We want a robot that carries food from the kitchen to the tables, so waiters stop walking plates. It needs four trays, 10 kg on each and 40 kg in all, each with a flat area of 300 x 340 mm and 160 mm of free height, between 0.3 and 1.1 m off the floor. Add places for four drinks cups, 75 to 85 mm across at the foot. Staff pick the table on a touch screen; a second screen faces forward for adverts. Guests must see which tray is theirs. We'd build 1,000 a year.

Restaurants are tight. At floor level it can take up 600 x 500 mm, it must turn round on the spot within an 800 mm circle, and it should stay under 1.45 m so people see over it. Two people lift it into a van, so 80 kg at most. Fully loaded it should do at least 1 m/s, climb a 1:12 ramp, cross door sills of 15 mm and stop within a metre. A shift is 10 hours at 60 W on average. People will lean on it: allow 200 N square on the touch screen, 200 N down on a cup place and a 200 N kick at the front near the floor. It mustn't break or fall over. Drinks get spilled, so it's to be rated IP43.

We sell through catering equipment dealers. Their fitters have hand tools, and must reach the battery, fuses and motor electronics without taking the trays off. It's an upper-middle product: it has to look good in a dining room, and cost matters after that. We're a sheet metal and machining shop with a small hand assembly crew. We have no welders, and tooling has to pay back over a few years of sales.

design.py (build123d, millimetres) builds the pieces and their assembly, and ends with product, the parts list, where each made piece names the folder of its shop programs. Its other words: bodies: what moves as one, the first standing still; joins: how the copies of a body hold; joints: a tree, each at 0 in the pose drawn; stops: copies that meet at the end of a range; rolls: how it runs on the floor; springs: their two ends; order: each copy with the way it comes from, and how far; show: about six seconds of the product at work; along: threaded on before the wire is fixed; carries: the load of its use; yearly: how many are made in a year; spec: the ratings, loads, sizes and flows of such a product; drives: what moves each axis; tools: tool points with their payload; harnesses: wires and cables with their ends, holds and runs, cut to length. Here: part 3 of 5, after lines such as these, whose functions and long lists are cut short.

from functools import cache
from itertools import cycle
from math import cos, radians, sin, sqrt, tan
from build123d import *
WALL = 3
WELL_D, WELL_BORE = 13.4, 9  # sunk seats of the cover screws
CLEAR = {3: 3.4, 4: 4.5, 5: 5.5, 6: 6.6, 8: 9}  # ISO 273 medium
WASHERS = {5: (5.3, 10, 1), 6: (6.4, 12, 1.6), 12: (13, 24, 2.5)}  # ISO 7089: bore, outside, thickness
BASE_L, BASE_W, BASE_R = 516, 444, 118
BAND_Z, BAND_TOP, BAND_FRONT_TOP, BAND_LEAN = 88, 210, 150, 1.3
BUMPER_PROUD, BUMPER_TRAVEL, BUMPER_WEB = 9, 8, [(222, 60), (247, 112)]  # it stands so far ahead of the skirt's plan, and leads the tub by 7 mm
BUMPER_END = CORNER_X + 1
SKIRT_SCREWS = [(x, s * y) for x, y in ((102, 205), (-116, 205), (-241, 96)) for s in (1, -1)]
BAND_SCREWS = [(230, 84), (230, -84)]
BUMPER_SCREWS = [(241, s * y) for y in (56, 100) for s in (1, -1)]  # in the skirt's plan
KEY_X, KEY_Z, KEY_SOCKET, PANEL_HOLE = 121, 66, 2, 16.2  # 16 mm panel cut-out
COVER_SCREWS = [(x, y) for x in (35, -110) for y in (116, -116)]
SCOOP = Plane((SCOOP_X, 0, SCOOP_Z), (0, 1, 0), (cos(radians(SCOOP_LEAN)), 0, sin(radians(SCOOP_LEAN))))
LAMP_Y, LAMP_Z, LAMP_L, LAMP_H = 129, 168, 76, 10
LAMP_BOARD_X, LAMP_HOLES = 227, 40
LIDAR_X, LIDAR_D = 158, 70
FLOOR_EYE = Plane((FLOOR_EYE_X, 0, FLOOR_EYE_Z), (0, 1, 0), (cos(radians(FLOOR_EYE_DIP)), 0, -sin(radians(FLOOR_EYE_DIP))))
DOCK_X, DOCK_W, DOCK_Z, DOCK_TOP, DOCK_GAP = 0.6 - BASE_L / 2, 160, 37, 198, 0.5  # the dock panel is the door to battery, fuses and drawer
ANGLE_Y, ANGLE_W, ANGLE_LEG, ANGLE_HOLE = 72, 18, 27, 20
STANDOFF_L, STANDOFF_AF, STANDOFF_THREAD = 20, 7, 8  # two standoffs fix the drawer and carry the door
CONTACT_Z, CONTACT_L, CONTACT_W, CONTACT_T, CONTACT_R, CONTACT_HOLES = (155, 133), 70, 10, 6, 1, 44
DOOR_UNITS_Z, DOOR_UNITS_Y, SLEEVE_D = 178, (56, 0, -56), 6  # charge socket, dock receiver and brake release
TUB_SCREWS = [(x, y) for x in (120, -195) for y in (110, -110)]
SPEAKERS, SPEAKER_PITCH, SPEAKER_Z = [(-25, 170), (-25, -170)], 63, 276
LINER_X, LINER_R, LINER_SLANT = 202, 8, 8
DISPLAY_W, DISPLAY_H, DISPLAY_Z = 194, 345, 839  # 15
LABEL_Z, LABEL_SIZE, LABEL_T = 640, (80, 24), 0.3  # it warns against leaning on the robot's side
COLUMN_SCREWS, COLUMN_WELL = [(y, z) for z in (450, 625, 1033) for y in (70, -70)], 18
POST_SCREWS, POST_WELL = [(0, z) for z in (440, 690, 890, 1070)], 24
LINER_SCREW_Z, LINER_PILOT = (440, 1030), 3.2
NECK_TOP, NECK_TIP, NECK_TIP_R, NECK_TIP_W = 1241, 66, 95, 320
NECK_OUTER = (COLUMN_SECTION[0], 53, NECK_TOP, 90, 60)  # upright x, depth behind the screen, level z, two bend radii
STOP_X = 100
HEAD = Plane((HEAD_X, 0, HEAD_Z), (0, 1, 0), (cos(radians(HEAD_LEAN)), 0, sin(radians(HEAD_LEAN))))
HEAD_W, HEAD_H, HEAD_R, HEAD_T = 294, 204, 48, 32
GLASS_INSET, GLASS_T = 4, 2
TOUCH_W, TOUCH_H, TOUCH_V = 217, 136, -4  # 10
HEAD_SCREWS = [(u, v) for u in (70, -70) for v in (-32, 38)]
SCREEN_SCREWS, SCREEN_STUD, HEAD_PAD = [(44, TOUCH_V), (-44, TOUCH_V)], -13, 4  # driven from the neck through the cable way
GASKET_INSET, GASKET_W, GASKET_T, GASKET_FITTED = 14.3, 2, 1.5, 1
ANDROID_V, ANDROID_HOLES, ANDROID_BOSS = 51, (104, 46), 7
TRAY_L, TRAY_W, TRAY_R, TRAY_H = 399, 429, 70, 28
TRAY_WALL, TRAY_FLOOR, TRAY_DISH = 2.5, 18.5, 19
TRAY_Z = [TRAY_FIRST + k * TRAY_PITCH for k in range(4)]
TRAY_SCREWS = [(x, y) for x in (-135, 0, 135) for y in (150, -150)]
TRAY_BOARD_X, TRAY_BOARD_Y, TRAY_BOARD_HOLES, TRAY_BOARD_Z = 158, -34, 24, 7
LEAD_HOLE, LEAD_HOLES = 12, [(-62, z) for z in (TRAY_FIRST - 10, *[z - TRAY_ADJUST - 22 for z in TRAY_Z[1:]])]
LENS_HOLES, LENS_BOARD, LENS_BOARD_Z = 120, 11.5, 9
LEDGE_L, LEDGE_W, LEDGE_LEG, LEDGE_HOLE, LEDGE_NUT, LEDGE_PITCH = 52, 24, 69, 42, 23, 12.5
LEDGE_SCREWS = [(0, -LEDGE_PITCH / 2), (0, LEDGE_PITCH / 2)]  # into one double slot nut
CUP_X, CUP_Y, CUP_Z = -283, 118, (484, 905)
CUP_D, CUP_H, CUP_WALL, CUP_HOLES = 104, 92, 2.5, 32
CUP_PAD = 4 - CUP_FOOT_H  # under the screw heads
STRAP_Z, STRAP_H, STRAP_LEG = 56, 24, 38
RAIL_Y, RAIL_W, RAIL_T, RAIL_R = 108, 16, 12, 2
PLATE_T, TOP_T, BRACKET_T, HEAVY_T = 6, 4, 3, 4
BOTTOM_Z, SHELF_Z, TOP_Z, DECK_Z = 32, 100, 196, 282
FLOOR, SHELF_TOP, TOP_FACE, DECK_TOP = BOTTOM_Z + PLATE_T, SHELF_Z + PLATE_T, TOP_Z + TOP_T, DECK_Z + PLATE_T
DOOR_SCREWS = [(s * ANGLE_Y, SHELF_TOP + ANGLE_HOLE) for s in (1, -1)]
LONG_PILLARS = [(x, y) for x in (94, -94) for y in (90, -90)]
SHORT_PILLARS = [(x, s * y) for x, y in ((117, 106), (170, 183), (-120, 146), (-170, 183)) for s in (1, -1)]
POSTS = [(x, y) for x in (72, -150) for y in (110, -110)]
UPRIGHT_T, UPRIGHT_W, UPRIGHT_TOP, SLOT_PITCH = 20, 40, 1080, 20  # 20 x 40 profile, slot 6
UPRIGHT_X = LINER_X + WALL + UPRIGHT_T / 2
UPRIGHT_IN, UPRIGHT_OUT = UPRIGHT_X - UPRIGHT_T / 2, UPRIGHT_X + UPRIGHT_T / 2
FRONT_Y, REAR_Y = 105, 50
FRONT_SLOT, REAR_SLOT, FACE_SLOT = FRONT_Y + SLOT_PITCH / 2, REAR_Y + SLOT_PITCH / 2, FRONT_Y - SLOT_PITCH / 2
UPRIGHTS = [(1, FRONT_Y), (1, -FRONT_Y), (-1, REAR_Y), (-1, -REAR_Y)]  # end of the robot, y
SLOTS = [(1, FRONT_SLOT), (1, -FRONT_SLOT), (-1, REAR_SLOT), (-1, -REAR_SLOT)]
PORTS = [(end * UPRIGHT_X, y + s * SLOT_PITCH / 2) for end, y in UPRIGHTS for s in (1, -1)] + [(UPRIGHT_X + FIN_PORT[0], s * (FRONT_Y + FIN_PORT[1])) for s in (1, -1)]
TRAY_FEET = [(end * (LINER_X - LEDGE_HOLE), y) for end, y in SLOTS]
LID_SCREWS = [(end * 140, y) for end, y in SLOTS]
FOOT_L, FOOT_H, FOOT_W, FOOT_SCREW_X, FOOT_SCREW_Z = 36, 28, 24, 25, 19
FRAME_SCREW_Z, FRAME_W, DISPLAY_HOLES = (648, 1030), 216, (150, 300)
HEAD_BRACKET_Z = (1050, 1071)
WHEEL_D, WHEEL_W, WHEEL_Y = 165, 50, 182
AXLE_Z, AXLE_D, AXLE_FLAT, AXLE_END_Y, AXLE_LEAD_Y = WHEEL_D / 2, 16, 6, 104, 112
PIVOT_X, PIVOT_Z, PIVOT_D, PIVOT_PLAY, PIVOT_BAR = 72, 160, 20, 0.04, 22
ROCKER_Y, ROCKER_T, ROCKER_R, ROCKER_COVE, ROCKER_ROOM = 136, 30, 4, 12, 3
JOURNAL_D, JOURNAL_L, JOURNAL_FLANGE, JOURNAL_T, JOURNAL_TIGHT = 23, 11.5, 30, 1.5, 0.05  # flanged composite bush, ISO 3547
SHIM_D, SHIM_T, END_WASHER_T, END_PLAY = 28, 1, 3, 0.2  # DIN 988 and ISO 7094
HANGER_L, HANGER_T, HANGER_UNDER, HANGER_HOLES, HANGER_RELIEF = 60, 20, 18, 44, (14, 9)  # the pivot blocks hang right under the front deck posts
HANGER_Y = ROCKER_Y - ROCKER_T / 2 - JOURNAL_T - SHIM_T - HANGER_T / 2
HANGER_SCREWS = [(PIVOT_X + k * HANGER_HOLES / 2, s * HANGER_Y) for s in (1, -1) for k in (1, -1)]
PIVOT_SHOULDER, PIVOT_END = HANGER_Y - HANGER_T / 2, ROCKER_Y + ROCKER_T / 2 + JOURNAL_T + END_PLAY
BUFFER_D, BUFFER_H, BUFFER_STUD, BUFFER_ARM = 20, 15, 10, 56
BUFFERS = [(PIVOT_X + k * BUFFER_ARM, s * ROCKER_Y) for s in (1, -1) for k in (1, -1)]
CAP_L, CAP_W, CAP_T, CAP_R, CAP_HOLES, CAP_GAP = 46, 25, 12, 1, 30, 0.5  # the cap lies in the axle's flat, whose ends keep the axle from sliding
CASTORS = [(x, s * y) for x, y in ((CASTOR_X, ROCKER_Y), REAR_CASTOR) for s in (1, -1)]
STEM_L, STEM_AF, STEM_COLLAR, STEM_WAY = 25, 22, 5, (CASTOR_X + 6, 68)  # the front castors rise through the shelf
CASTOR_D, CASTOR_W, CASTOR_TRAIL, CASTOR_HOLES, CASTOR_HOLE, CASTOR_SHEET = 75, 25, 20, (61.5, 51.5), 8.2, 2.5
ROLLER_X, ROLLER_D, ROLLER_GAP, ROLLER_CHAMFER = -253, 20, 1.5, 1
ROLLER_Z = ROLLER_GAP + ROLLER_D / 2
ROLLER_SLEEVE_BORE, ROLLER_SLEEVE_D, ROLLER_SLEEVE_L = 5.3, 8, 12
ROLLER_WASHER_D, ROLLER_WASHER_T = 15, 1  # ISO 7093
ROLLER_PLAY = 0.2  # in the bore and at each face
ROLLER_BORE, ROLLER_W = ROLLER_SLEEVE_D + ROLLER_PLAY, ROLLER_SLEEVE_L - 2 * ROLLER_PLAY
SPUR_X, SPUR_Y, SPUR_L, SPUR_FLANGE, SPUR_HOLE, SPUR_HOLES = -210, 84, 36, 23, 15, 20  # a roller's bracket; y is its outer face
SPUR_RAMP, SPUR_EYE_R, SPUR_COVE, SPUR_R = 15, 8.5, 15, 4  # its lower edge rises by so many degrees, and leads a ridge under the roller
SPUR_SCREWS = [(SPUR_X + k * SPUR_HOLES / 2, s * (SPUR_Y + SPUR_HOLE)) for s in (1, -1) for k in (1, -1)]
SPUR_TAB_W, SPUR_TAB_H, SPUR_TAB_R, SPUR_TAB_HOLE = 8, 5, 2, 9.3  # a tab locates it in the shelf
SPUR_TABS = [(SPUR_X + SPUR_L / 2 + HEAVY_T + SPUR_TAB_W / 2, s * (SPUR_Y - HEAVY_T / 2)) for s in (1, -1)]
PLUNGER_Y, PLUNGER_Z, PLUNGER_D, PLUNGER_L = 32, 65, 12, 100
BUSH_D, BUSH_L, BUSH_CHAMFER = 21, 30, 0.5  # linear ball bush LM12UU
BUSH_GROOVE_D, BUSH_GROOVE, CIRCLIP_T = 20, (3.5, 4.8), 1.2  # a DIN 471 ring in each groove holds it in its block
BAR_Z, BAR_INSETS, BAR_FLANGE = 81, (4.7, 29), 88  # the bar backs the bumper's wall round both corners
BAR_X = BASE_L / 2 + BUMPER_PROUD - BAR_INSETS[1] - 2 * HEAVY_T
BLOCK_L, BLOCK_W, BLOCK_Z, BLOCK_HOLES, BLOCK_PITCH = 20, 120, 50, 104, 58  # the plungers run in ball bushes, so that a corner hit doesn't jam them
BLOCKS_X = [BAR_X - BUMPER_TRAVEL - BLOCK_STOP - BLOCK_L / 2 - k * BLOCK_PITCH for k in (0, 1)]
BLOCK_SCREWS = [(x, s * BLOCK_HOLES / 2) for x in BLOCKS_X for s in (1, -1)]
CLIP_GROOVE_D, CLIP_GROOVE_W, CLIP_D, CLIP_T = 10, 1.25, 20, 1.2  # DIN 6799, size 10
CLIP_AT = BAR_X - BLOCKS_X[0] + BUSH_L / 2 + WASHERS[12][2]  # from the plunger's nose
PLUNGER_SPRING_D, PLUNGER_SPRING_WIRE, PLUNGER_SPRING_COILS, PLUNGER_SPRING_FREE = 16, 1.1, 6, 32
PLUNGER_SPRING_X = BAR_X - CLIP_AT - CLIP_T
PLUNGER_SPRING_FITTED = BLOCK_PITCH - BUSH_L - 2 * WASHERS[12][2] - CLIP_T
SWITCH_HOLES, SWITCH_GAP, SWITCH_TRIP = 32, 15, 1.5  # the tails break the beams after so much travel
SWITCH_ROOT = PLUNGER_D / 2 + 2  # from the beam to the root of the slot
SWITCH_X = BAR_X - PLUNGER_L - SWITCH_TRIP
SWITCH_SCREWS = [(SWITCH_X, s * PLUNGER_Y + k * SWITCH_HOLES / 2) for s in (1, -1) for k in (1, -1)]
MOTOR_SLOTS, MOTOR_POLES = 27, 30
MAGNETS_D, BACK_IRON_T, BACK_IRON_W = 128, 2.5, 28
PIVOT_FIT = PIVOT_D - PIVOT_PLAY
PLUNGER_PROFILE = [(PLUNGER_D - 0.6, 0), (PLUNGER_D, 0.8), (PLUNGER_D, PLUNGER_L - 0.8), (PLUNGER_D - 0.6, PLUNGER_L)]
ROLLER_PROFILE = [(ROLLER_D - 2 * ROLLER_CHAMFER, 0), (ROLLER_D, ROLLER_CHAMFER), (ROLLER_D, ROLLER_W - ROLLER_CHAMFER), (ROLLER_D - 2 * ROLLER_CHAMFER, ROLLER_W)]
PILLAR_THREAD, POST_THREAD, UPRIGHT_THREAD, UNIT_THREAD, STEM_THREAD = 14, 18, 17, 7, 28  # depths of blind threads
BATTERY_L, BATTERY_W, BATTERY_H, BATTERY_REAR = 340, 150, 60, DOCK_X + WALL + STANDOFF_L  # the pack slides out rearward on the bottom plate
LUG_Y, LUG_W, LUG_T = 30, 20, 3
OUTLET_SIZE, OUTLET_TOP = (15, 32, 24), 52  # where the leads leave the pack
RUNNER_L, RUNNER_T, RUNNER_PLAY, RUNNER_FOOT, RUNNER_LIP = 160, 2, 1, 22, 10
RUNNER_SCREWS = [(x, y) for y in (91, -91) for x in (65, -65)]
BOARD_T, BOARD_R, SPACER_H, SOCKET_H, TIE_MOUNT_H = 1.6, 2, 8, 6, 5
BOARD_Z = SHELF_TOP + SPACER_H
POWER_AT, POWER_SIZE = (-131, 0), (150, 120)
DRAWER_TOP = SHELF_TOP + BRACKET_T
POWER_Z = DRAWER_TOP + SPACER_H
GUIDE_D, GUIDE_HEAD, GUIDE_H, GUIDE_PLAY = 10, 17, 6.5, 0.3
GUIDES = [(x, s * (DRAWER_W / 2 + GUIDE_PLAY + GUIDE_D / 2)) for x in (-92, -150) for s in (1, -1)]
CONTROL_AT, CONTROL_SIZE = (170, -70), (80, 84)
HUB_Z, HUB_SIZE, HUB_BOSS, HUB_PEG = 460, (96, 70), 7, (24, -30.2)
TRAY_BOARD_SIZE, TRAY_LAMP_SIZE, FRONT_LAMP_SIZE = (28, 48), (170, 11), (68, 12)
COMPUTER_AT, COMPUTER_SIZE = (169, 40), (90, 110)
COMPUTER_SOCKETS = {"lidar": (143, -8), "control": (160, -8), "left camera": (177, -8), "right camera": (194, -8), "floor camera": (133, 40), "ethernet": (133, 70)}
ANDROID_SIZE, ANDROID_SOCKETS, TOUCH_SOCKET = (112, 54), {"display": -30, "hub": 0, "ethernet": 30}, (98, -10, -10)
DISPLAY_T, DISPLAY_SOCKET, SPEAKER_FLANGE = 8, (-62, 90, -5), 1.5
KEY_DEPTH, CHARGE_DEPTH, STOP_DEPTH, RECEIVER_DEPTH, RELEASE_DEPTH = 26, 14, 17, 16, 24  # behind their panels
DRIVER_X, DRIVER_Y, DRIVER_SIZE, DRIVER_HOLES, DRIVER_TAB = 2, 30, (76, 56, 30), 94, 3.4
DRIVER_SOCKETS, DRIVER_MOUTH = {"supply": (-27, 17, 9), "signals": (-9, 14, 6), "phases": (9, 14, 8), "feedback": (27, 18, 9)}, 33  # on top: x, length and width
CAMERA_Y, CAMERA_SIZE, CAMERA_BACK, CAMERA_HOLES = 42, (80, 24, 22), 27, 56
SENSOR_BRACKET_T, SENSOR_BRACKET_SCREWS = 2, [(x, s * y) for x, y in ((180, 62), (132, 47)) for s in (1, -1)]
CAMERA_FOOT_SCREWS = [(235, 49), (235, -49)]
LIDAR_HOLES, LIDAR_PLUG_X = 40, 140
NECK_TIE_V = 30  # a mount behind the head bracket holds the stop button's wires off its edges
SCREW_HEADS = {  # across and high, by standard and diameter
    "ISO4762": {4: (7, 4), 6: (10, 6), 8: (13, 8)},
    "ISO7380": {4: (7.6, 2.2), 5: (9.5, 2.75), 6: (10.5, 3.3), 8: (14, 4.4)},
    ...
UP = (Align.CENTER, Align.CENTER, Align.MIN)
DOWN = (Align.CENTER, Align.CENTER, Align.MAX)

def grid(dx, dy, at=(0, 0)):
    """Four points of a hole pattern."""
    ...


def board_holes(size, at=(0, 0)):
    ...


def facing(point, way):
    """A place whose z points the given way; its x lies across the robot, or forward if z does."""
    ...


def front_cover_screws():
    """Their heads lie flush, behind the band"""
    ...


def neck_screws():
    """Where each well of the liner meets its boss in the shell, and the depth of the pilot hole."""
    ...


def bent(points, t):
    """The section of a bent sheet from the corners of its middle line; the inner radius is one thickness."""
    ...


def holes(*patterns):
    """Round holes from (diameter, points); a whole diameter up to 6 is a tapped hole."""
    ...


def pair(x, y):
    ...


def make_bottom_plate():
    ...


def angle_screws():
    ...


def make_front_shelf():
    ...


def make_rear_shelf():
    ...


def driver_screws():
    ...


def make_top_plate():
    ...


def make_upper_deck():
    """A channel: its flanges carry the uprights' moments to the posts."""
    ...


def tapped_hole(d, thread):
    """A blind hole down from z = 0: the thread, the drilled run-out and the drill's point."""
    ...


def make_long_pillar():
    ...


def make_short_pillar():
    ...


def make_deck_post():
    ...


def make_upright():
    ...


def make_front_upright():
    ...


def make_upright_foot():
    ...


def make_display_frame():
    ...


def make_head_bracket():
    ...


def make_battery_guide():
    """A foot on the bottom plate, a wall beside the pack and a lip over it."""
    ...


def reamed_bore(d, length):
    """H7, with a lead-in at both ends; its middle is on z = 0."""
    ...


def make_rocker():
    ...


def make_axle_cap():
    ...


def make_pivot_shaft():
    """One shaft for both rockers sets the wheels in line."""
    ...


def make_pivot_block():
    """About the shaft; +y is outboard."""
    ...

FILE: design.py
def make_left_roller_bracket():
    """Its flange lies under the rear shelf; its toe reaches back under the skirt."""
    rear, front, mid = SPUR_X - SPUR_L / 2, SPUR_X + SPUR_L / 2, HEAVY_T / 2
    eye, instep, knee = Vector(ROLLER_X, ROLLER_Z), ROLLER_Z + SPUR_EYE_R, SHELF_Z - SPUR_FLANGE
    sole = eye + Vector(0, -SPUR_EYE_R).rotate(Axis.Z, SPUR_RAMP)
    nose = (front, sole.Y + (front - sole.X) * tan(radians(SPUR_RAMP)))
    with BuildPart() as bracket:
        with BuildSketch(Plane.YZ.offset(rear)):
            add(bent([(SPUR_Y + SPUR_FLANGE, SHELF_Z - mid), (SPUR_Y - mid, SHELF_Z - mid), (SPUR_Y - mid, knee)], HEAVY_T))
        extrude(amount=SPUR_L)
        fillet(bracket.edges().filter_by(Axis.Z).group_by(Axis.Y)[-1], SPUR_R)
        with BuildSketch(Plane.XZ.offset(-SPUR_Y)):
            with BuildLine():
                edge = FilletPolyline((rear, knee), (rear, instep), (ROLLER_X, instep), radius=SPUR_COVE)
                CenterArc(eye, SPUR_EYE_R, 90, 180 + SPUR_RAMP)
                FilletPolyline(sole, nose, (front, knee), radius=SPUR_R)
                Line((front, knee), edge @ 0)
            make_face()
            add(holes((5, [eye])), mode=Mode.SUBTRACT)
        extrude(amount=HEAVY_T)
        with BuildSketch(Plane.XZ.offset(-SPUR_Y)) as tab:
            near, far = (SPUR_TABS[0][0] + k * SPUR_TAB_W / 2 for k in (-1, 1))
            root, top = SHELF_Z - 2.5 * HEAVY_T, SHELF_Z + SPUR_TAB_H
            Polygon((front, knee + front - far), (far, knee), (far, top), (near, top), (near, root), (front, root), align=None)
            fillet(tab.vertices().filter_by(lambda v: v.Y > SHELF_Z or v.X > near + 1), SPUR_TAB_R)
            with Locations((front + mid, root)):  # the bend's relief
                Circle(mid, mode=Mode.SUBTRACT)
        extrude(amount=HEAVY_T)
        with BuildSketch(Plane.XY.offset(SHELF_Z)):
            add(holes((CLEAR[5], SPUR_SCREWS[:2])))
        extrude(amount=-HEAVY_T, mode=Mode.SUBTRACT)
    return bracket.part


def make_right_roller_bracket():
    with BuildPart() as bracket:
        add(make_left_roller_bracket())
        mirror(about=Plane.XZ, mode=Mode.REPLACE)
    return bracket.part


def make_anti_tip_roller():
    with BuildPart() as roller:
        add(turned(ROLLER_PROFILE))
        Hole(ROLLER_BORE / 2)
        chamfer(roller.edges().filter_by(GeomType.CIRCLE).group_by(SortBy.RADIUS)[0], BUSH_CHAMFER)
    return roller.part


def turned(profile):
    """A solid about z from the (diameter, z) corners of its outside."""
    with BuildPart() as body:
        with BuildSketch(Plane.XZ):
            Polygon((0, profile[0][1]), *[(d / 2, z) for d, z in profile], (0, profile[-1][1]), align=None)
        revolve(axis=Axis.Z)
    return body.part


def ring(bore, d, z0, z1):
    with BuildPart() as body:
        with BuildSketch(Plane.XY.offset(z0)):
            Circle(d / 2)
            Circle(bore / 2, mode=Mode.SUBTRACT)
        extrude(amount=z1 - z0)
    return body.part

def make_plunger_spring():
    return ring(PLUNGER_SPRING_D - 2 * PLUNGER_SPRING_WIRE, PLUNGER_SPRING_D, 0, PLUNGER_SPRING_FITTED)


def make_plunger():
    with BuildPart() as plunger:
        add(turned(PLUNGER_PROFILE))
        add(ring(CLIP_GROOVE_D, PLUNGER_D, CLIP_AT, CLIP_AT + CLIP_GROOVE_W), mode=Mode.SUBTRACT)
        with Locations(Rot(180, 0, 0)):
            add(tapped_hole(6, PILLAR_THREAD), mode=Mode.SUBTRACT)
    return plunger.part


def make_plunger_block():
    with BuildPart() as block:
        Box(BLOCK_L, BLOCK_W, SHELF_Z - BLOCK_Z, align=UP)
        with Locations(facing((0, 0, PLUNGER_Z - BLOCK_Z), (1, 0, 0))):
            Hole(6 / 2)  # for the stop screw
            with GridLocations(2 * PLUNGER_Y, 0, 2, 1):
                add(reamed_bore(BUSH_D, BLOCK_L), mode=Mode.SUBTRACT)
        with GridLocations(0, BLOCK_HOLES, 1, 2):
            Hole(CLEAR[6] / 2)
    return block.part


def bumper_screws():
    return [(x + BUMPER_PROUD, y) for x, y in BUMPER_SCREWS]


def make_bumper_bar():
    """A flat bow inside the bumper's upper edge, with a flange bent down for the plungers."""
    x, z = BAR_X + HEAVY_T / 2, BAR_Z + HEAVY_T / 2
    with BuildPart() as bar:
        with BuildSketch(Plane((BUMPER_PROUD, 0, BAR_Z))) as bow:
            for inset, mode in zip(BAR_INSETS, (Mode.ADD, Mode.SUBTRACT)):
                RectangleRounded(BASE_L - 2 * inset, BASE_W - 2 * inset, BASE_R - inset, mode=mode)
            split(bisect_by=Plane.YZ.offset(BUMPER_END + 2))
            fillet(bow.vertices().group_by(Axis.X)[0], 4)
        extrude(amount=HEAVY_T)
        with BuildSketch(Plane.XZ):
            add(bent([(x, PLUNGER_Z - 10), (x, z), (BAR_X + 3 * HEAVY_T, z)], HEAVY_T))
        extrude(amount=BAR_FLANGE / 2, both=True)
        with Locations([facing((x, y, PLUNGER_Z), (1, 0, 0)) for y in (PLUNGER_Y, -PLUNGER_Y)]):
            Hole(CLEAR[6] / 2)
        with Locations([(*at, z) for at in bumper_screws()]):
            Hole(4 / 2)
    return bar.part


# ---------------------------------------------------------------- bare circuit boards


def board(size, points, d=3.2):
    with BuildPart() as laminate:
        with BuildSketch():
            RectangleRounded(*size, BOARD_R)
            add(holes((d, points)), mode=Mode.SUBTRACT)
        extrude(amount=BOARD_T)
    return laminate.part


def make_power_board():
    return board(POWER_SIZE, board_holes(POWER_SIZE))


def make_control_board():
    return board(CONTROL_SIZE, board_holes(CONTROL_SIZE))


def make_hub_board():
    with BuildPart() as hub:
        add(board(HUB_SIZE, board_holes(HUB_SIZE)))
        with Locations(HUB_PEG):  # for the peg of the supply socket
            Hole(3 / 2)
    return hub.part


def make_tray_board():
    return board(TRAY_BOARD_SIZE, pair(0, TRAY_BOARD_HOLES / 2), 2.4)


def make_tray_lamp_board():
    return board(TRAY_LAMP_SIZE, [(LENS_HOLES / 2, 0), (-LENS_HOLES / 2, 0)], 2.4)


def make_front_lamp_board():
    return board(FRONT_LAMP_SIZE, [(LAMP_HOLES / 2, 0), (-LAMP_HOLES / 2, 0)], 2.4)


# ---------------------------------------------------------------- bought hub motor: z points outboard, the axle's flat to +x


def stator_teeth():
    with BuildPart() as teeth:
        with BuildSketch():
            with PolarLocations(52.5, MOTOR_SLOTS):
                Rectangle(12, 6)
            with PolarLocations(58.7, MOTOR_SLOTS):
                Rectangle(2, 11.5)
        extrude(amount=12, both=True)
    return teeth.part


def make_motor_stator():
    """Teeth and rim are a stack of insulated 0.5 mm electrical steel. The axle is hollow for the leads, which leave it at the side"""
    end, shoulder = AXLE_END_Y - WHEEL_Y, ROCKER_Y + ROCKER_T / 2 - WHEEL_Y
    with BuildPart() as stator:
        add(turned([(AXLE_D - 1, end), (AXLE_D, end + 0.5), (AXLE_D, shoulder), (20, shoulder), (20, -25), (17, -25), (17, -3), (86, -3), (86, -12), (96, -12), (96, 12), (86, 12), (86, 3), (17, 3), (17, 20.5)]))
        with Locations((AXLE_FLAT, 0, ROCKER_Y - WHEEL_Y)):
            Box(5, AXLE_D, CAP_W + 0.4, align=(Align.MIN, Align.CENTER, Align.CENTER), mode=Mode.SUBTRACT)
        add(stator_teeth())
    return stator.part


def make_motor_winding():
    with BuildPart() as winding:
        add(ring(97, 114, -16, 16))
        add(stator_teeth(), mode=Mode.SUBTRACT)
    return winding.part


def make_motor_magnets():
    with BuildPart() as magnets:
        add(ring(121.2, MAGNETS_D, -12, 12))
        with PolarLocations(61, MOTOR_POLES):
            Box(4, 1, 24, mode=Mode.SUBTRACT)
    return magnets.part


def make_motor_back_iron():
    """A steel ring, cast into the shell, closes the flux behind the magnets."""
    return ring(MAGNETS_D, MAGNETS_D + 2 * BACK_IRON_T, -BACK_IRON_W / 2, BACK_IRON_W / 2)


def make_motor_shell():
    with BuildPart() as shell:
        with BuildSketch(Plane.XZ):
            Polygon((0, 22), (16, 22), (16, 21), (17.5, 21), (17.5, 11), (22, 11), (24, 19), (64, 19), (64, -20), (68, -20), (68, 24), (30, 24), (26, 25), (0, 25), align=None)
        revolve(axis=Axis.Z)
        add(make_motor_back_iron(), mode=Mode.SUBTRACT)
    return shell.part


def make_motor_cover():
    with BuildPart() as cover:
        add(ring(35, 136, -24, -20))
        add(ring(35, 46, -25, -15))
        with Locations((0, 0, -24)):  # heads of its own screws
            with PolarLocations(64, 6):
                Cylinder(3, 1, align=DOWN)
    return cover.part


def make_tyre():
    with BuildPart() as tyre:
        add(ring(136, WHEEL_D, -WHEEL_W / 2, WHEEL_W / 2))
        fillet(tyre.edges().filter_by(GeomType.CIRCLE).group_by(SortBy.RADIUS)[-1], 7)
        for z in (-9, 6):
            add(ring(WHEEL_D - 4, WHEEL_D + 1, z, z + 3), mode=Mode.SUBTRACT)
    return tyre.part


# ---------------------------------------------------------------- other bought units


def castor_race(top):
    """The upper race and the king pin."""
    return turned([(10, -16.5), (15, -14.2), (10, -14.2), (10, -6.9), (46, -6.9), (36, -top)])


def make_castor_stem():
    with BuildPart() as stem:
        with BuildSketch():
            RegularPolygon(STEM_AF / 2, 6, major_radius=False)
        extrude(amount=-STEM_COLLAR)
        add([castor_race(STEM_COLLAR), turned([(12, 0), (12, STEM_L - 1), (10, STEM_L)])])
    return stem.part


def make_castor_plate():
    with BuildPart() as plate:
        with BuildSketch():
            RectangleRounded(77, 67, 6)
            add(holes((CASTOR_HOLE, grid(*CASTOR_HOLES))), mode=Mode.SUBTRACT)
        extrude(amount=-CASTOR_SHEET)
        add(castor_race(CASTOR_SHEET))
    return plate.part


def castor_axle():
    return facing((-CASTOR_TRAIL, 0, CASTOR_D / 2 - SHELF_Z), (0, 1, 0))


def make_castor_fork():
    crown, axle_z = -11.5, CASTOR_D / 2 - SHELF_Z
    with BuildPart() as fork:
        with BuildSketch(Plane.YZ):
            reach, top = 16 + CASTOR_SHEET / 2, crown - CASTOR_SHEET / 2
            add(bent([(-reach, -80), (-reach, top), (reach, top), (reach, -80)], CASTOR_SHEET))
        extrude(amount=60, both=True)
        with BuildSketch(Plane.XZ) as side:
            Polygon((25, 0), (-25, 0), (-25, -20), (-CASTOR_TRAIL - 15, axle_z - 10), (6 - CASTOR_TRAIL, axle_z - 10), (25, -20), align=None)
            fillet(side.vertices().group_by(Axis.Y)[0], 9)
        extrude(amount=40, both=True, mode=Mode.INTERSECT)
        add(turned([(50, crown), (46, -7)]))  # lower race
        Cylinder(5.1, 40, mode=Mode.SUBTRACT)
        with Locations(castor_axle()):
            add(turned([(10, -20), (13, -18), (8, -18), (8, 18), (13, 18), (10, 20)]))  # riveted axle
    return fork.part


def make_castor_wheel():
    with BuildPart() as wheel:
        with Locations(castor_axle()):
            Cylinder(CASTOR_D / 2, CASTOR_W)
        fillet(wheel.edges().filter_by(GeomType.CIRCLE), 4)
        with Locations(castor_axle()):
            add(ring(18, 52, 5, 20), mode=Mode.SUBTRACT)
            add(ring(18, 52, -20, -5), mode=Mode.SUBTRACT)
            Cylinder(9, 31.6)
            Cylinder(4.1, 40, mode=Mode.SUBTRACT)
    return wheel.part


def make_battery():
    """Its rear face is x = 0."""
    eye = SHELF_TOP + ANGLE_HOLE - FLOOR
    with BuildPart() as pack:
        Box(BATTERY_L, BATTERY_W, BATTERY_H, align=(Align.MIN, Align.CENTER, Align.MIN))
        fillet(pack.edges(), 5)
        with Locations((0, 0, OUTLET_TOP)):
            Box(*OUTLET_SIZE, align=(Align.MAX, Align.CENTER, Align.MAX))
        with BuildSketch(Plane.YZ):  # the lugs by which it is fixed and drawn out
            with Locations((LUG_Y, eye), (-LUG_Y, eye)):
                with Locations((0, 8)):
                    RectangleRounded(LUG_W, eye - 4, 5, align=(Align.CENTER, Align.MAX))
                Circle(CLEAR[4] / 2, mode=Mode.SUBTRACT)
        extrude(amount=-LUG_T)
    return pack.part


def make_servo_driver():
    length, width, height = DRIVER_SIZE
    with BuildPart() as driver:
        with BuildSketch():
            RectangleRounded(DRIVER_HOLES + 10, 14, 3)
            with GridLocations(DRIVER_HOLES, 0, 2, 1):
                Circle(CLEAR[4] / 2, mode=Mode.SUBTRACT)
        extrude(amount=DRIVER_TAB)
        with BuildSketch():
            RectangleRounded(length, width, 3)
        extrude(amount=height)
        with Locations([(0, s * y, height) for s in (1, -1) for y in (14, 19, 24)]):  # fins
            Box(length, 3, 16, mode=Mode.SUBTRACT)
        for x, across, along in DRIVER_SOCKETS.values():
            with Locations((x, 0, height)):
                Box(along, across, DRIVER_MOUTH - height, align=UP)
    return driver.part


def make_computer_board():
    with BuildPart() as computer:
        add(board(COMPUTER_SIZE, board_holes(COMPUTER_SIZE)))
        with Locations([(x - COMPUTER_AT[0], y - COMPUTER_AT[1], BOARD_T) for x, y in COMPUTER_SOCKETS.values()]):
            Box(13, 6, SOCKET_H, align=UP)
    return computer.part


def make_computer_sink():
    with BuildPart() as sink:
        with Locations((8, 4, BOARD_T)):
            Box(68, 76, 22, align=UP)
            with Locations((0, 0, 5)):
                with GridLocations(0, 6, 1, 12):
                    Box(68, 4, 22, align=UP, mode=Mode.SUBTRACT)
    return sink.part


def make_android_computer():
    with BuildPart() as computer:
        add(board(ANDROID_SIZE, grid(*ANDROID_HOLES)))
        with Locations((0, 7, BOARD_T)):  # shield over processor and radios
            Box(70, 30, 4, align=UP)
        with Locations([(u, 3 - ANDROID_SIZE[1] / 2, BOARD_T) for u in ANDROID_SOCKETS.values()]):
            Box(28, 6, SOCKET_H, align=UP)
        with Locations((ANDROID_SIZE[0] / 2 - 3, 4, BOARD_T)):
            Box(6, 18, SOCKET_H, align=UP)
    return computer.part


def make_lidar():
    with BuildPart() as lidar:
        add(turned([(LIDAR_D, 0), (LIDAR_D, 37), (64, 39), (60, 54), (54, 58)]))
        with GridLocations(LIDAR_HOLES, LIDAR_HOLES, 2, 2):
            Cylinder(3 / 2, UNIT_THREAD, align=UP, mode=Mode.SUBTRACT)
    return lidar.part


def make_camera():
    with BuildPart() as camera:
        with BuildSketch():
            RectangleRounded(*CAMERA_SIZE[:2], 6)
        extrude(amount=CAMERA_SIZE[2])
        with Locations((0, 0, CAMERA_SIZE[2])):  # two infrared eyes and the colour eye
            with GridLocations(25, 0, 3, 1):
                Cylinder(5, 3, mode=Mode.SUBTRACT)
        with Locations((CAMERA_HOLES / 2, -2), (-CAMERA_HOLES / 2, -2)):
            Cylinder(3 / 2, UNIT_THREAD, align=UP, mode=Mode.SUBTRACT)
    return camera.part


def make_display_case():
    with BuildPart() as case:
        Box(DISPLAY_W + 16, DISPLAY_H + 16, DISPLAY_T, align=UP)
        with Locations(DISPLAY_SOCKET[:2]):
            Box(18, 6, 8, align=(Align.CENTER, Align.MAX, Align.MAX))
        with GridLocations(*DISPLAY_HOLES, 2, 2):
            Cylinder(3 / 2, UNIT_THREAD, align=UP, mode=Mode.SUBTRACT)
    return case.part


def make_display_screen():
    with BuildPart() as screen:
        with Locations((0, 0, DISPLAY_T)):
            Box(DISPLAY_W, DISPLAY_H, WALL + GASKET_FITTED, align=UP)
    return screen.part


def make_display_gasket():
    with BuildPart() as gasket:
        with BuildSketch():
            for grow, mode in ((4 + GASKET_W, Mode.ADD), (4, Mode.SUBTRACT)):
                RectangleRounded(DISPLAY_W + 2 * grow, DISPLAY_H + 2 * grow, grow, mode=mode)
        extrude(amount=GASKET_T)
    return gasket.part


def make_touch_glass():
    """The border of the cover glass, which is one pane with the picture area"""
    with BuildPart() as glass:
        with BuildSketch():
            RectangleRounded(HEAD_W - 2 * GLASS_INSET, HEAD_H - 2 * GLASS_INSET, HEAD_R - GLASS_INSET)
            with Locations((0, TOUCH_V)):
                Rectangle(TOUCH_W, TOUCH_H, mode=Mode.SUBTRACT)
        extrude(amount=-GLASS_T)
    return glass.part


def make_touch_screen():
    with BuildPart() as screen:
        with Locations((0, TOUCH_V, -GLASS_T)):
            Box(TOUCH_W, TOUCH_H, GLASS_T, align=UP)
            Box(TOUCH_W + 12, TOUCH_H + 12, 5, align=DOWN)
        with Locations((TOUCH_SOCKET[0], TOUCH_SOCKET[1] - 3, TOUCH_SOCKET[2])):
            Box(18, 6, SOCKET_H)
        with Locations([(u, v, SCREEN_STUD) for u, v in SCREEN_SCREWS]):
            Cylinder(4, UNIT_THREAD, align=UP)
            Cylinder(4 / 2, UNIT_THREAD, align=UP, mode=Mode.SUBTRACT)
    return screen.part


def make_screen_gasket():
    with BuildPart() as gasket:
        with BuildSketch():
            for inset, mode in ((GASKET_INSET, Mode.ADD), (GASKET_INSET + GASKET_W, Mode.SUBTRACT)):
                RectangleRounded(HEAD_W - 2 * inset, HEAD_H - 2 * inset, HEAD_R - inset, mode=mode)
        extrude(amount=GASKET_T)
    return gasket.part


def make_loudspeaker():
    """Its flange lies on z = 0 and it sounds toward -z."""
    with BuildPart() as speaker:
        with BuildSketch():
            RectangleRounded(74, 74, 6)
            add(holes((CLEAR[3], grid(SPEAKER_PITCH, SPEAKER_PITCH))), mode=Mode.SUBTRACT)
        extrude(amount=SPEAKER_FLANGE)
        add(turned([(70, 0), (52, 20), (50, 20), (50, 31), (46, 34)]))
        add(turned([(66, 0), (20, 16)]), mode=Mode.SUBTRACT)
    return speaker.part


def make_slot_switch():
    """It hangs from z = 0; the beam crosses the fork at the plunger's height."""
    with BuildPart() as switch:
        with BuildSketch():
            RectangleRounded(10, SWITCH_HOLES + 8, 2)
            add(holes((CLEAR[3], pair(0, SWITCH_HOLES / 2))), mode=Mode.SUBTRACT)
        extrude(amount=-2)
        Box(7, SWITCH_GAP + 9, SHELF_Z - PLUNGER_Z + 4, align=DOWN)
        with Locations((0, 0, PLUNGER_Z - SHELF_Z)):
            Box(7, SWITCH_GAP, 2 * SWITCH_ROOT, mode=Mode.SUBTRACT)
    return switch.part


def make_key_switch():
    with BuildPart() as switch:
        add(turned([(16, -KEY_DEPTH), (16, 0), (24, 0), (24, 1.5), (19, 3)]))
        add(ring(12, 13, 2, 3), mode=Mode.SUBTRACT)  # round the lock's barrel
        Box(2, 9, 10, mode=Mode.SUBTRACT)
        with Locations((0, 0, -KEY_DEPTH)):  # its socket
            Box(8, 6, KEY_SOCKET, align=DOWN)
    return switch.part


def make_charge_socket():
    with BuildPart() as socket:
        add(turned([(16, -CHARGE_DEPTH), (16, 0), (20, 0), (20, 2)]))
        Cylinder(6, 12, mode=Mode.SUBTRACT)
    return socket.part


def make_dock_receiver():
    with BuildPart() as receiver:
        add(turned([(16, -RECEIVER_DEPTH), (16, 0), (20, 0), (20, 2), (14, 4)]))
    return receiver.part


def make_release_switch():
    with BuildPart() as switch:
        add(turned([(16, -RELEASE_DEPTH), (16, 0), (19, 0), (19, 1), (17, 2)]))
        add(ring(12, 13, 1, 2), mode=Mode.SUBTRACT)
        Box(2, 9, 10, mode=Mode.SUBTRACT)
    return switch.part


def make_stop_switch():
    return turned([(16, -STOP_DEPTH), (16, 0), (23, 0), (23, 2), (16, 6)])


def make_stop_mushroom():
    with BuildPart() as head:
        add(turned([(13, 6), (13, 10), (30, 11), (30, 24)]))
        fillet(head.edges().sort_by(Axis.Z)[-1], 5)
    return head.part


def make_panel_nut():
    with BuildPart() as nut:
        with BuildSketch():
            RegularPolygon(19 / 2, 6, major_radius=False)
            Circle(16 / 2, mode=Mode.SUBTRACT)
        extrude(amount=-3)
    return nut.part


def make_ball_bush():
    with BuildPart() as bush:
        add(turned([(BUSH_D - 0.8, 0), (BUSH_D, 0.4), (BUSH_D, BUSH_L - 0.4), (BUSH_D - 0.8, BUSH_L)]))
        with Locations(Pos(), Location((0, 0, BUSH_L), (180, 0, 0))):  # a ring groove and a sunk seal at each end
            add(ring(BUSH_GROOVE_D, BUSH_D + 1, *BUSH_GROOVE), mode=Mode.SUBTRACT)
            Cylinder(8.7, 1.2, mode=Mode.SUBTRACT)
        Hole(PLUNGER_D / 2 + 0.02)
    return bush.part


def make_circlip():
    """It opens toward +y."""
    with BuildPart() as clip:
        with BuildSketch():
            with Locations((0, -0.5)):
                Circle(BUSH_GROOVE_D / 2 + 2.2)
            with Locations((0, BUSH_GROOVE_D / 2 + 1)):  # lugs for the pliers
                RectangleRounded(12, 5, 1)
                Rectangle(3.6, 8, mode=Mode.SUBTRACT)
                with GridLocations(7.6, 0, 2, 1):
                    Circle(1, mode=Mode.SUBTRACT)
            Circle(BUSH_GROOVE_D / 2, mode=Mode.SUBTRACT)
        extrude(amount=CIRCLIP_T)
    return clip.part


def make_pivot_bush():
    """Its flange lies on z = 0."""
    with BuildPart() as bush:
        end, tight = JOURNAL_T - JOURNAL_L, JOURNAL_D + JOURNAL_TIGHT
        add(turned([(tight - 0.6, end), (tight, end + 0.8), (tight, 0), (JOURNAL_FLANGE, 0), (JOURNAL_FLANGE, JOURNAL_T)]))
        Hole(PIVOT_D / 2)
    return bush.part


def make_set_screw():
    with BuildPart() as body:
        add(turned([(4.8, -8), (6, -7.4), (6, 0)]))
        with BuildSketch():
            RegularPolygon(3 / 2, 6, major_radius=False)
        extrude(amount=-3, mode=Mode.SUBTRACT)
    return body.part


def make_e_clip():
    """It opens toward +y."""
    with BuildPart() as clip:
        with BuildSketch():
            Circle(CLIP_D / 2)
            Circle(CLIP_GROOVE_D / 2, mode=Mode.SUBTRACT)
            Rectangle(8.5, CLIP_D, align=(Align.CENTER, Align.MIN), mode=Mode.SUBTRACT)
        extrude(amount=CLIP_T)
    return clip.part


def make_standoff():
    with BuildPart() as standoff:
        with BuildSketch():
            RegularPolygon(STANDOFF_AF / 2, 6, major_radius=False)
        extrude(amount=STANDOFF_L)
        Cylinder(4 / 2, STANDOFF_THREAD, align=DOWN)
        with Locations((0, 0, STANDOFF_L)):
            add(tapped_hole(4, STANDOFF_THREAD), mode=Mode.SUBTRACT)
    return standoff.part


def make_buffer():
    return turned([(6, -BUFFER_STUD), (6, 0), (BUFFER_D, 0), (BUFFER_D, BUFFER_H)])


def make_warning_label():
    with BuildPart() as label:
        with BuildSketch():
            RectangleRounded(*LABEL_SIZE, 2)
        extrude(amount=LABEL_T)
    return label.part


def make_well_plug():
    """It hides a screw of the rear post."""
    with BuildPart() as cap:
        add(turned([(WELL_BORE, -6), (9.6, -5), (9.6, 0), (12, 0), (11, 0.6)]))
        Cylinder(3.8, 6, align=DOWN, mode=Mode.SUBTRACT)
    return cap.part


def grommet(hole, plate):
    with BuildPart() as body:
        add(turned([(hole + 1, -2), (hole + 3, 0), (hole, 0), (hole, plate), (hole + 5, plate), (hole + 5, plate + 2)]))
        Hole(hole / 2 - 2)
    return body.part


def make_lead_grommet():
    with BuildPart() as body:
        add(grommet(LEAD_HOLE, WALL))
        add(ring(3.4, LEAD_HOLE - 3, 1, 2))  # the pierced skin
    return body.part


def slot_nut(length, threads):
    """z = 0 is the face of the profile."""
    with BuildPart() as nut:
        with BuildSketch(Plane.XZ):
            half = [(2.9, -5.3), (5, -3.2), (5, -1.8), (3, -1.8), (3, -0.4)]
            Polygon(*half, *[(-x, z) for x, z in half[::-1]], align=None)
        extrude(amount=length / 2, both=True)
        with Locations(threads):
            Hole(5 / 2)
    return nut.part


def make_tie_mount():
    with BuildPart() as mount:
        with BuildSketch():
            RectangleRounded(19, 19, 2)
        extrude(amount=1.5)
        Box(6, 10, TIE_MOUNT_H, align=UP)
        with Locations((0, 0, 1.5)):
            Box(6, 6, 2, align=UP, mode=Mode.SUBTRACT)
    return mount.part


def make_cup():
    with BuildPart() as cup:
        add(turned([(74, 0), (97, 163), (101, 164), (101, 168), (90, 172)]))
        add(turned([(71, 0), (71, 5)]), mode=Mode.SUBTRACT)
        add(turned([(72, 7), (94, 162), (86, 169), (86, 172)]), mode=Mode.SUBTRACT)
    return cup.part


@cache
def screw(standard):
    """Origin under the head, or on top of a countersunk one; shank toward -z."""
    family, size = standard.split()
    d, length = (float(v) for v in size.lstrip("M").split("x"))
    across, high = SCREW_HEADS[family][d]
    crown, side = (0.9, 0.9) if family == "ISO4762" else (0.55, 0.3)
    point = [(0.2 * d, -length), (d, 0.8 * d - length)] if family == "TAPPING" else [(0.8 * d, -length), (d, 0.1 * d - length)]
    head = [(d, -high), (across, 0)] if family == "ISO10642" else [(d, 0), (across, 0), (across, side * high), (crown * across, high)]
    with BuildPart() as body:
        add(turned(point + head))
        with BuildSketch(Plane.XY.offset(head[-1][1])):
            RegularPolygon(0.45 * d if family == "ISO4762" else 0.36 * d, 6)
        extrude(amount=-0.55 * high, mode=Mode.SUBTRACT)
    return body.part


# ---------------------------------------------------------------- where the copies stand

X, Y, Z = Vector(1, 0, 0), Vector(0, 1, 0), Vector(0, 0, 1)
SIDES = (1, -1)  # left, right


def on_top(points, z):
    return [Pos(x, y, z) for x, y in points]


def below(points, z):
    return [Location((x, y, z), (180, 0, 0)) for x, y in points]


def upright(points, x, way):
    """On a face across the robot, from (y, z)."""
    return [facing((x, y, z), (way, 0, 0)) for y, z in points]


def within(frames, places):
    return [frame * place for frame in frames for place in places]


WHEELS = [Plane((0, s * WHEEL_Y, AXLE_Z), -Z, Y * s).location for s in SIDES]
ROCKERS = [facing((PIVOT_X, s * ROCKER_Y, PIVOT_Z), (0, -1, 0)) for s in SIDES]
PIVOT_ENDS = [facing((PIVOT_X, 0, PIVOT_Z), (0, s, 0)) for s in SIDES]
CASTOR_PLACES = on_top(CASTORS, SHELF_Z)
ROLLERS = [facing((ROLLER_X, s * SPUR_Y, ROLLER_Z), (0, s, 0)) for s in SIDES]
TRAYS = [Pos(0, 0, z) for z in TRAY_Z]
TRAY_LAMPS = within(TRAYS, [facing((0, s * (TRAY_W / 2 - LENS_BOARD - BOARD_T), LENS_BOARD_Z), (0, s, 0)) for s in SIDES])
FRONT_LENSES = [Location((LAMP_BOARD_X, s * LAMP_Y, LAMP_Z), (90 - 90 * s, 0, 0)) for s in SIDES]
FRONT_LAMPS = within(FRONT_LENSES, [facing((-BOARD_T, 0, 0), (1, 0, 0))])
CAMERAS = [SCOOP.location * Pos(s * CAMERA_Y, 0, -CAMERA_BACK) for s in SIDES] + [FLOOR_EYE.location * Pos(0, 0, -CAMERA_SIZE[2])]
DISPLAY = facing((UPRIGHT_OUT + BRACKET_T, 0, DISPLAY_Z), (1, 0, 0))
NECK_TIE = HEAD.location * Pos(0, NECK_TIE_V, -NECK_OUTER[1] - WALL - HEAVY_T) * Rot(180, 0, 0)
HUB = facing((UPRIGHT_IN + HUB_BOSS, 0, HUB_Z), (1, 0, 0))
ANDROID = HEAD.location * Pos(0, ANDROID_V, WALL - HEAD_T + ANDROID_BOSS)
STOP = Pos(STOP_X, 0, NECK_TOP)
CHARGE, RECEIVER, RELEASE = upright([(y, DOOR_UNITS_Z) for y in DOOR_UNITS_Y], DOCK_X, -1)
PLUNGERS = [(s * PLUNGER_Y, PLUNGER_Z) for s in SIDES]
PLUNGER_BUSHES = [place for x in BLOCKS_X for place in upright(PLUNGERS, x - BUSH_L / 2, 1)]
HOLDERS = [Pos(CUP_X, s * CUP_Y, z) for z in CUP_Z for s in SIDES]
STRAP_LEVELS = [z + STRAP_Z + STRAP_H / 2 for z in CUP_Z]
SHELF_BOARD_HOLES, POWER_HOLES = board_holes(CONTROL_SIZE, CONTROL_AT) + board_holes(COMPUTER_SIZE, COMPUTER_AT), board_holes(POWER_SIZE, POWER_AT)

# Slot nuts: each place lies on a face of an upright and looks out of it
FOOT_NUTS = [facing((end * UPRIGHT_IN, y, DECK_TOP + FOOT_SCREW_Z), (-end, 0, 0)) for end, y in SLOTS]
TRAY_NUTS = [facing((end * UPRIGHT_IN, y, z - LEDGE_NUT), (-end, 0, 0)) for z in TRAY_Z[1:] for end, y in SLOTS]
FRAME_NUTS = upright([(s * FACE_SLOT, z) for z in FRAME_SCREW_Z for s in SIDES], UPRIGHT_OUT, 1)
HEAD_NUTS = upright([(s * FACE_SLOT, z) for z in HEAD_BRACKET_Z for s in SIDES], UPRIGHT_OUT, 1)
STRAP_NUTS = upright([(s * REAR_SLOT, z) for z in STRAP_LEVELS for s in SIDES], -UPRIGHT_OUT, -1)
SLOT_NUTS = FOOT_NUTS + FRAME_NUTS + HEAD_NUTS + STRAP_NUTS

CASTOR_WASHERS = within(CASTOR_PLACES[2:], below(grid(*CASTOR_HOLES), -CASTOR_SHEET))
BRACKET_WASHERS = within(HEAD_NUTS + STRAP_NUTS, [Pos(0, 0, HEAVY_T)])

SCREWS = {  # each machine screw has a nylon locking patch on its thread
    "Floor screw": ("ISO7380 M6x16", below(LONG_PILLARS, BOTTOM_Z)),
    "Pivot block screw": ("ISO7380 M6x16", on_top(HANGER_SCREWS, TOP_FACE)),
    "Pivot screw": ("ISO7380 M8x16", within(PIVOT_ENDS, [Pos(0, 0, PIVOT_END + END_WASHER_T)])),
    "Cap screw": ("ISO4762 M6x25", below([(k * CAP_HOLES / 2, s * ROCKER_Y) for s in SIDES for k in (1, -1)], AXLE_Z - AXLE_FLAT - CAP_T)),  # tightened to 7 N m
    "Battery guide screw": ("ISO7380 M4x8", on_top(RUNNER_SCREWS, FLOOR + RUNNER_T)),
    "Battery screw": ("ISO7380 M4x8", upright([(s * LUG_Y, SHELF_TOP + ANGLE_HOLE) for s in SIDES], BATTERY_REAR - LUG_T, -1)),
    "Castor screw": ("ISO7380 M6x10", within(CASTOR_WASHERS, [Pos(0, 0, WASHERS[6][2])])),
    "Roller screw": ("ISO7380 M5x20", within(ROLLERS, [Pos(0, 0, ROLLER_SLEEVE_L + ROLLER_WASHER_T)])),  # tightened to 4 N m
    "Roller bracket screw": ("ISO7380 M5x10", below(SPUR_SCREWS, SHELF_Z - HEAVY_T)),
    "Shelf screw": ("ISO7380 M6x16", below(SHORT_PILLARS, SHELF_Z)),
    "Top plate screw": ("ISO7380 M6x16", on_top(SHORT_PILLARS + LONG_PILLARS, TOP_FACE)),
    "Guide screw": ("ISO7380 M4x12", on_top(GUIDES, SHELF_TOP + GUIDE_H)),
    "Post screw": ("ISO4762 M8x20", below(POSTS, TOP_Z) + on_top(POSTS, DECK_TOP)),

    "Board screw": ("ISO7045 M3x14", on_top(SHELF_BOARD_HOLES, BOARD_Z + BOARD_T)),
    "Power board screw": ("ISO7045 M3x12", on_top(POWER_HOLES, POWER_Z + BOARD_T)),
    "Driver screw": ("ISO7380 M4x6", on_top(driver_screws(), DRAWER_TOP + DRIVER_TAB)),
    "Angle screw": ("ISO7380 M4x10", on_top(angle_screws(), SHELF_TOP + HEAVY_T)),
    "Door screw": ("ISO7380 M4x8", upright(DOOR_SCREWS, DOCK_X, -1)),
    "Contact screw": ("ISO7380 M4x8", upright([(s * CONTACT_HOLES / 2, z) for z in CONTACT_Z for s in SIDES], DOCK_X + WALL, 1)),
    "Block screw": ("ISO4762 M6x55", below(BLOCK_SCREWS, BLOCK_Z)),
    "Stop screw": ("ISO4762 M6x10", upright([(0, PLUNGER_Z)], BLOCKS_X[0] + BLOCK_L / 2, 1)),
    "Switch screw": ("ISO7045 M3x6", below(SWITCH_SCREWS, SHELF_Z - 2)),
    "Plunger screw": ("ISO7380 M6x16", upright(PLUNGERS, BAR_X + HEAVY_T, 1)),
    "Lidar screw": ("ISO7045 M3x8", below(grid(LIDAR_HOLES, LIDAR_HOLES, (LIDAR_X, 0)), TOP_Z - SENSOR_BRACKET_T)),
    "Camera screw": ("ISO7045 M3x6", within(CAMERAS, below([(s * CAMERA_HOLES / 2, -2) for s in SIDES], -SENSOR_BRACKET_T))),
    "Sensor bracket screw": ("ISO7380 M4x6", below(SENSOR_BRACKET_SCREWS, TOP_Z - SENSOR_BRACKET_T)),
    "Camera bracket screw": ("ISO7380 M4x8", on_top(CAMERA_FOOT_SCREWS, SHELF_TOP + SENSOR_BRACKET_T)),
    "Cover screw": ("ISO7380 M4x8", on_top(COVER_SCREWS, TOP_FACE + WALL)),
    "Front cover screw": ("ISO10642 M4x8", front_cover_screws()),
    "Band screw": ("ISO7380 M4x16", below(BAND_SCREWS, BAND_Z)),
    "Skirt screw": ("ISO7380 M4x20", below(SKIRT_SCREWS, BAND_Z - WALL)),
    "Bumper screw": ("ISO7380 M4x8", below(bumper_screws(), BAR_Z - WALL)),
    "Lamp screw": ("TAPPING 2.2x6.5", within(TRAY_LAMPS, below([(s * LENS_HOLES / 2, 0) for s in SIDES], 0)) + within(FRONT_LAMPS, below([(s * LAMP_HOLES / 2, 0) for s in SIDES], 0))),
    "Speaker screw": ("TAPPING 2.9x9.5", on_top([p for at in SPEAKERS for p in grid(SPEAKER_PITCH, SPEAKER_PITCH, at)], SPEAKER_Z + SPEAKER_FLANGE)),
    "Tub screw": ("TAPPING 4.2x19", on_top(TUB_SCREWS, DECK_TOP)),
    "Lid screw": ("ISO7380 M4x8", on_top(LID_SCREWS, DECK_TOP + WALL)),
    "Upright screw": ("ISO4762 M6x20", below(PORTS, DECK_Z)),
    "Foot deck screw": ("ISO7380 M5x8", on_top([(end * (UPRIGHT_IN - FOOT_SCREW_X), y) for end, y in SLOTS], DECK_TOP + BRACKET_T)),
    "Foot screw": ("ISO7380 M5x8", within(FOOT_NUTS, [Pos(0, 0, BRACKET_T)])),
    "Liner screw": ("TAPPING 4.2x9.5", [facing((end * LINER_X, y, z), (-end, 0, 0)) for end, y in UPRIGHTS for z in LINER_SCREW_Z]),
    "Tray bracket screw": ("ISO7380 M5x10", within(TRAY_NUTS, on_top(LEDGE_SCREWS, WALL + BRACKET_T))),
    "Carrier screw": ("ISO7380 M4x12", within(TRAYS[1:], below(TRAY_FEET, -BRACKET_T))),
    "Frame screw": ("ISO7380 M5x8", within(FRAME_NUTS, [Pos(0, 0, BRACKET_T)])),
    "Head bracket screw": ("ISO7380 M5x10", within(HEAD_NUTS, [Pos(0, 0, HEAVY_T + WASHERS[5][2])])),
    "Cup bracket screw": ("ISO7380 M5x10", within(STRAP_NUTS, [Pos(0, 0, HEAVY_T + WASHERS[5][2])])),
    "Tray screw": ("TAPPING 2.9x9.5", within(TRAYS, below(TRAY_SCREWS, TRAY_BOARD_Z - TRAY_WALL))),
    "Tray board screw": ("TAPPING 2.2x6.5", within(TRAYS, on_top([(TRAY_BOARD_X, TRAY_BOARD_Y + s * TRAY_BOARD_HOLES / 2) for s in SIDES], TRAY_BOARD_Z + BOARD_T))),
    "Hub screw": ("TAPPING 2.9x9.5", within([HUB], on_top(board_holes(HUB_SIZE), BOARD_T))),
    "Android screw": ("TAPPING 2.9x9.5", within([ANDROID], on_top(grid(*ANDROID_HOLES), BOARD_T))),
    "Display screw": ("ISO7045 M3x8", within([DISPLAY], below(grid(*DISPLAY_HOLES), -BRACKET_T))),
    "Head screw": ("ISO4762 M4x35", within([HEAD.location], on_top(HEAD_SCREWS, WALL + HEAD_PAD - HEAD_T))),
    "Screen screw": ("ISO7380 M4x25", within([HEAD.location], below(SCREEN_SCREWS, -HEAD_T))),
    "Neck screw": ("TAPPING 4.2x13", within([place for place, _ in neck_screws()], below([(0, 0)], -WALL))),
    "Column screw": ("TAPPING 4.2x16", upright(COLUMN_SCREWS, LINER_X + COLUMN_WELL - WALL, -1)),
    "Post shell screw": ("TAPPING 4.2x16", upright(POST_SCREWS, WALL - LINER_X - POST_WELL, 1)),
    "Rail screw": ("ISO7380 M4x12", upright([(s * RAIL_Y, z) for z in STRAP_LEVELS for s in SIDES], -UPRIGHT_OUT - HEAVY_T, -1)),
    "Holder screw": ("ISO7380 M4x8", within(HOLDERS, on_top([(s * CUP_HOLES / 2, 0) for s in SIDES], CUP_PAD))),
}


def screws(name):
    standard, places = SCREWS[name]
    return [place * screw(standard) for place in places]


def washer(size):
    bore, outside, thickness = WASHERS[size]
    return ring(bore, outside, 0, thickness)


def placed(piece, places):
    return [place * piece for place in places]


if __name__ == "__main__":
    assembly = Compound(children=[
        Pos(0, 0, BOTTOM_Z) * make_bottom_plate(),  # Bottom plate-1
        Pos(0, 0, SHELF_Z) * make_front_shelf(),  # Front shelf-1
        Pos(0, 0, SHELF_Z) * make_rear_shelf(),  # Rear shelf-1
        Pos(0, 0, TOP_Z) * make_top_plate(),  # Top plate-1
        Pos(0, 0, DECK_Z) * make_upper_deck(),  # Upper deck-1
        *placed(make_long_pillar(), on_top(LONG_PILLARS, FLOOR)),  # Long pillar
        *placed(make_short_pillar(), on_top(SHORT_PILLARS, SHELF_TOP)),  # Short pillar
        *placed(make_deck_post(), on_top(POSTS, TOP_FACE)),  # Deck post
        *placed(make_front_upright(), [Pos(UPRIGHT_X, FRONT_Y, DECK_TOP), *below([(UPRIGHT_X, -FRONT_Y)], UPRIGHT_TOP)]),  # Front upright
        *placed(make_upright(), [Location((-UPRIGHT_X, s * REAR_Y, DECK_TOP), 180) for s in SIDES]),  # Upright
        *placed(make_upright_foot(), [Location((end * UPRIGHT_IN, y, DECK_TOP), 90 - 90 * end) for end, y in SLOTS]),  # Upright foot
        *placed(slot_nut(10, [(0, 0)]), SLOT_NUTS),  # Slot nut
        *placed(slot_nut(2 * LEDGE_PITCH, LEDGE_SCREWS), TRAY_NUTS),  # Double slot nut
        DISPLAY * Pos(0, 0, -BRACKET_T) * make_display_frame(),  # Display frame-1
        Location() * make_head_bracket(),  # Head bracket-1
        PIVOT_ENDS[0] * make_pivot_shaft(),  # Pivot shaft-1
        *placed(make_pivot_block(), [Location((PIVOT_X, s * HANGER_Y, PIVOT_Z), 90 - 90 * s) for s in SIDES]),  # Pivot block
        *placed(make_set_screw(), below(pair(PIVOT_X, HANGER_Y), PIVOT_Z - PIVOT_FIT / 2 - 8)),  # Set screw
        *placed(ring(PIVOT_D + 0.1, SHIM_D, 0, SHIM_T), within(PIVOT_ENDS, [Pos(0, 0, PIVOT_SHOULDER + HANGER_T)])),  # Pivot shim
        *placed(ring(CLEAR[8], SHIM_D, 0, END_WASHER_T), within(PIVOT_ENDS, [Pos(0, 0, PIVOT_END)])),  # Pivot washer
        *placed(make_rocker(), ROCKERS),  # Rocker
        *placed(make_pivot_bush(), within(ROCKERS, [Pos(0, 0, ROCKER_T / 2), *below([(0, 0)], -ROCKER_T / 2)])),  # Pivot bush
        *placed(make_axle_cap(), below(pair(0, ROCKER_Y), AXLE_Z - AXLE_FLAT)),  # Axle cap
        *placed(make_buffer(), below(BUFFERS, TOP_Z)),  # Buffer
        *placed(make_motor_stator(), WHEELS),  # Motor stator
        *placed(make_motor_winding(), WHEELS),  # Motor winding
        *placed(ring(17, 80, -12.8, -3), WHEELS),  # Brake magnet
        *placed(ring(24, 60, 3, 8), WHEELS),  # Encoder
        *placed(ring(17, 25.9, 0, 10), within(WHEELS, [Pos(0, 0, -25), Pos(0, 0, 11)])),  # Bearing inner ring
        *placed(ring(26, 35, 0, 10), within(WHEELS, [Pos(0, 0, -25), Pos(0, 0, 11)])),  # Bearing outer ring
        *placed(ring(36, 80, -15, -13), WHEELS),  # Brake disc
        *placed(ring(36, 44, 9, 11), WHEELS),  # Encoder ring
        *placed(make_motor_magnets(), WHEELS),  # Motor magnets
        *placed(make_motor_back_iron(), WHEELS),  # Motor back iron
        *placed(make_motor_shell(), WHEELS),  # Motor shell
        *placed(make_motor_cover(), WHEELS),  # Motor cover
        *placed(make_tyre(), WHEELS),  # Tyre
        *placed(make_castor_stem(), CASTOR_PLACES[:2]),  # Front castor stem
        *placed(make_castor_fork(), CASTOR_PLACES[:2]),  # Front castor fork
        *placed(make_castor_wheel(), CASTOR_PLACES[:2]),  # Front castor wheel
        *placed(make_castor_plate(), CASTOR_PLACES[2:]),  # Castor plate
        *placed(make_castor_fork(), CASTOR_PLACES[2:]),  # Castor fork
        *placed(make_castor_wheel(), CASTOR_PLACES[2:]),  # Castor wheel
        Location() * make_left_roller_bracket(),  # Left roller bracket-1
        Location() * make_right_roller_bracket(),  # Right roller bracket-1
        *placed(ring(ROLLER_SLEEVE_BORE, ROLLER_SLEEVE_D, 0, ROLLER_SLEEVE_L), ROLLERS),  # Roller sleeve
        *placed(make_anti_tip_roller(), within(ROLLERS, [Pos(0, 0, ROLLER_PLAY)])),  # Anti-tip roller
        *placed(ring(ROLLER_SLEEVE_BORE, ROLLER_WASHER_D, 0, ROLLER_WASHER_T), within(ROLLERS, [Pos(0, 0, ROLLER_SLEEVE_L)])),  # Roller washer
        *placed(make_plunger_block(), [Pos(x, 0, BLOCK_Z) for x in BLOCKS_X]),  # Plunger block
        *placed(make_ball_bush(), PLUNGER_BUSHES),  # Ball bush
        *placed(make_circlip(), within(PLUNGER_BUSHES, [Pos(0, 0, BUSH_GROOVE[1] - CIRCLIP_T), Pos(0, 0, BUSH_L - BUSH_GROOVE[1])])),  # Circlip
        *placed(make_plunger(), upright(PLUNGERS, BAR_X, -1)),  # Plunger
        *placed(make_e_clip(), upright(PLUNGERS, BAR_X - CLIP_AT, -1)),  # E-clip
        *placed(washer(12), upright(PLUNGERS, BLOCKS_X[0] - BUSH_L / 2, -1) + upright(PLUNGERS, BLOCKS_X[1] + BUSH_L / 2, 1)),  # Plunger washer
        *placed(make_plunger_spring(), upright(PLUNGERS, PLUNGER_SPRING_X, -1)),  # Plunger spring
        Location() * make_bumper_bar(),  # Bumper bar-1
        *placed(make_slot_switch(), on_top(pair(SWITCH_X, PLUNGER_Y), SHELF_Z)),  # Bumper switch
        *placed(make_battery_guide(), [Location((0, 0, FLOOR), turn) for turn in (0, 180)]),  # Battery guide
        Pos(BATTERY_REAR, 0, FLOOR) * make_battery(),  # Battery-1
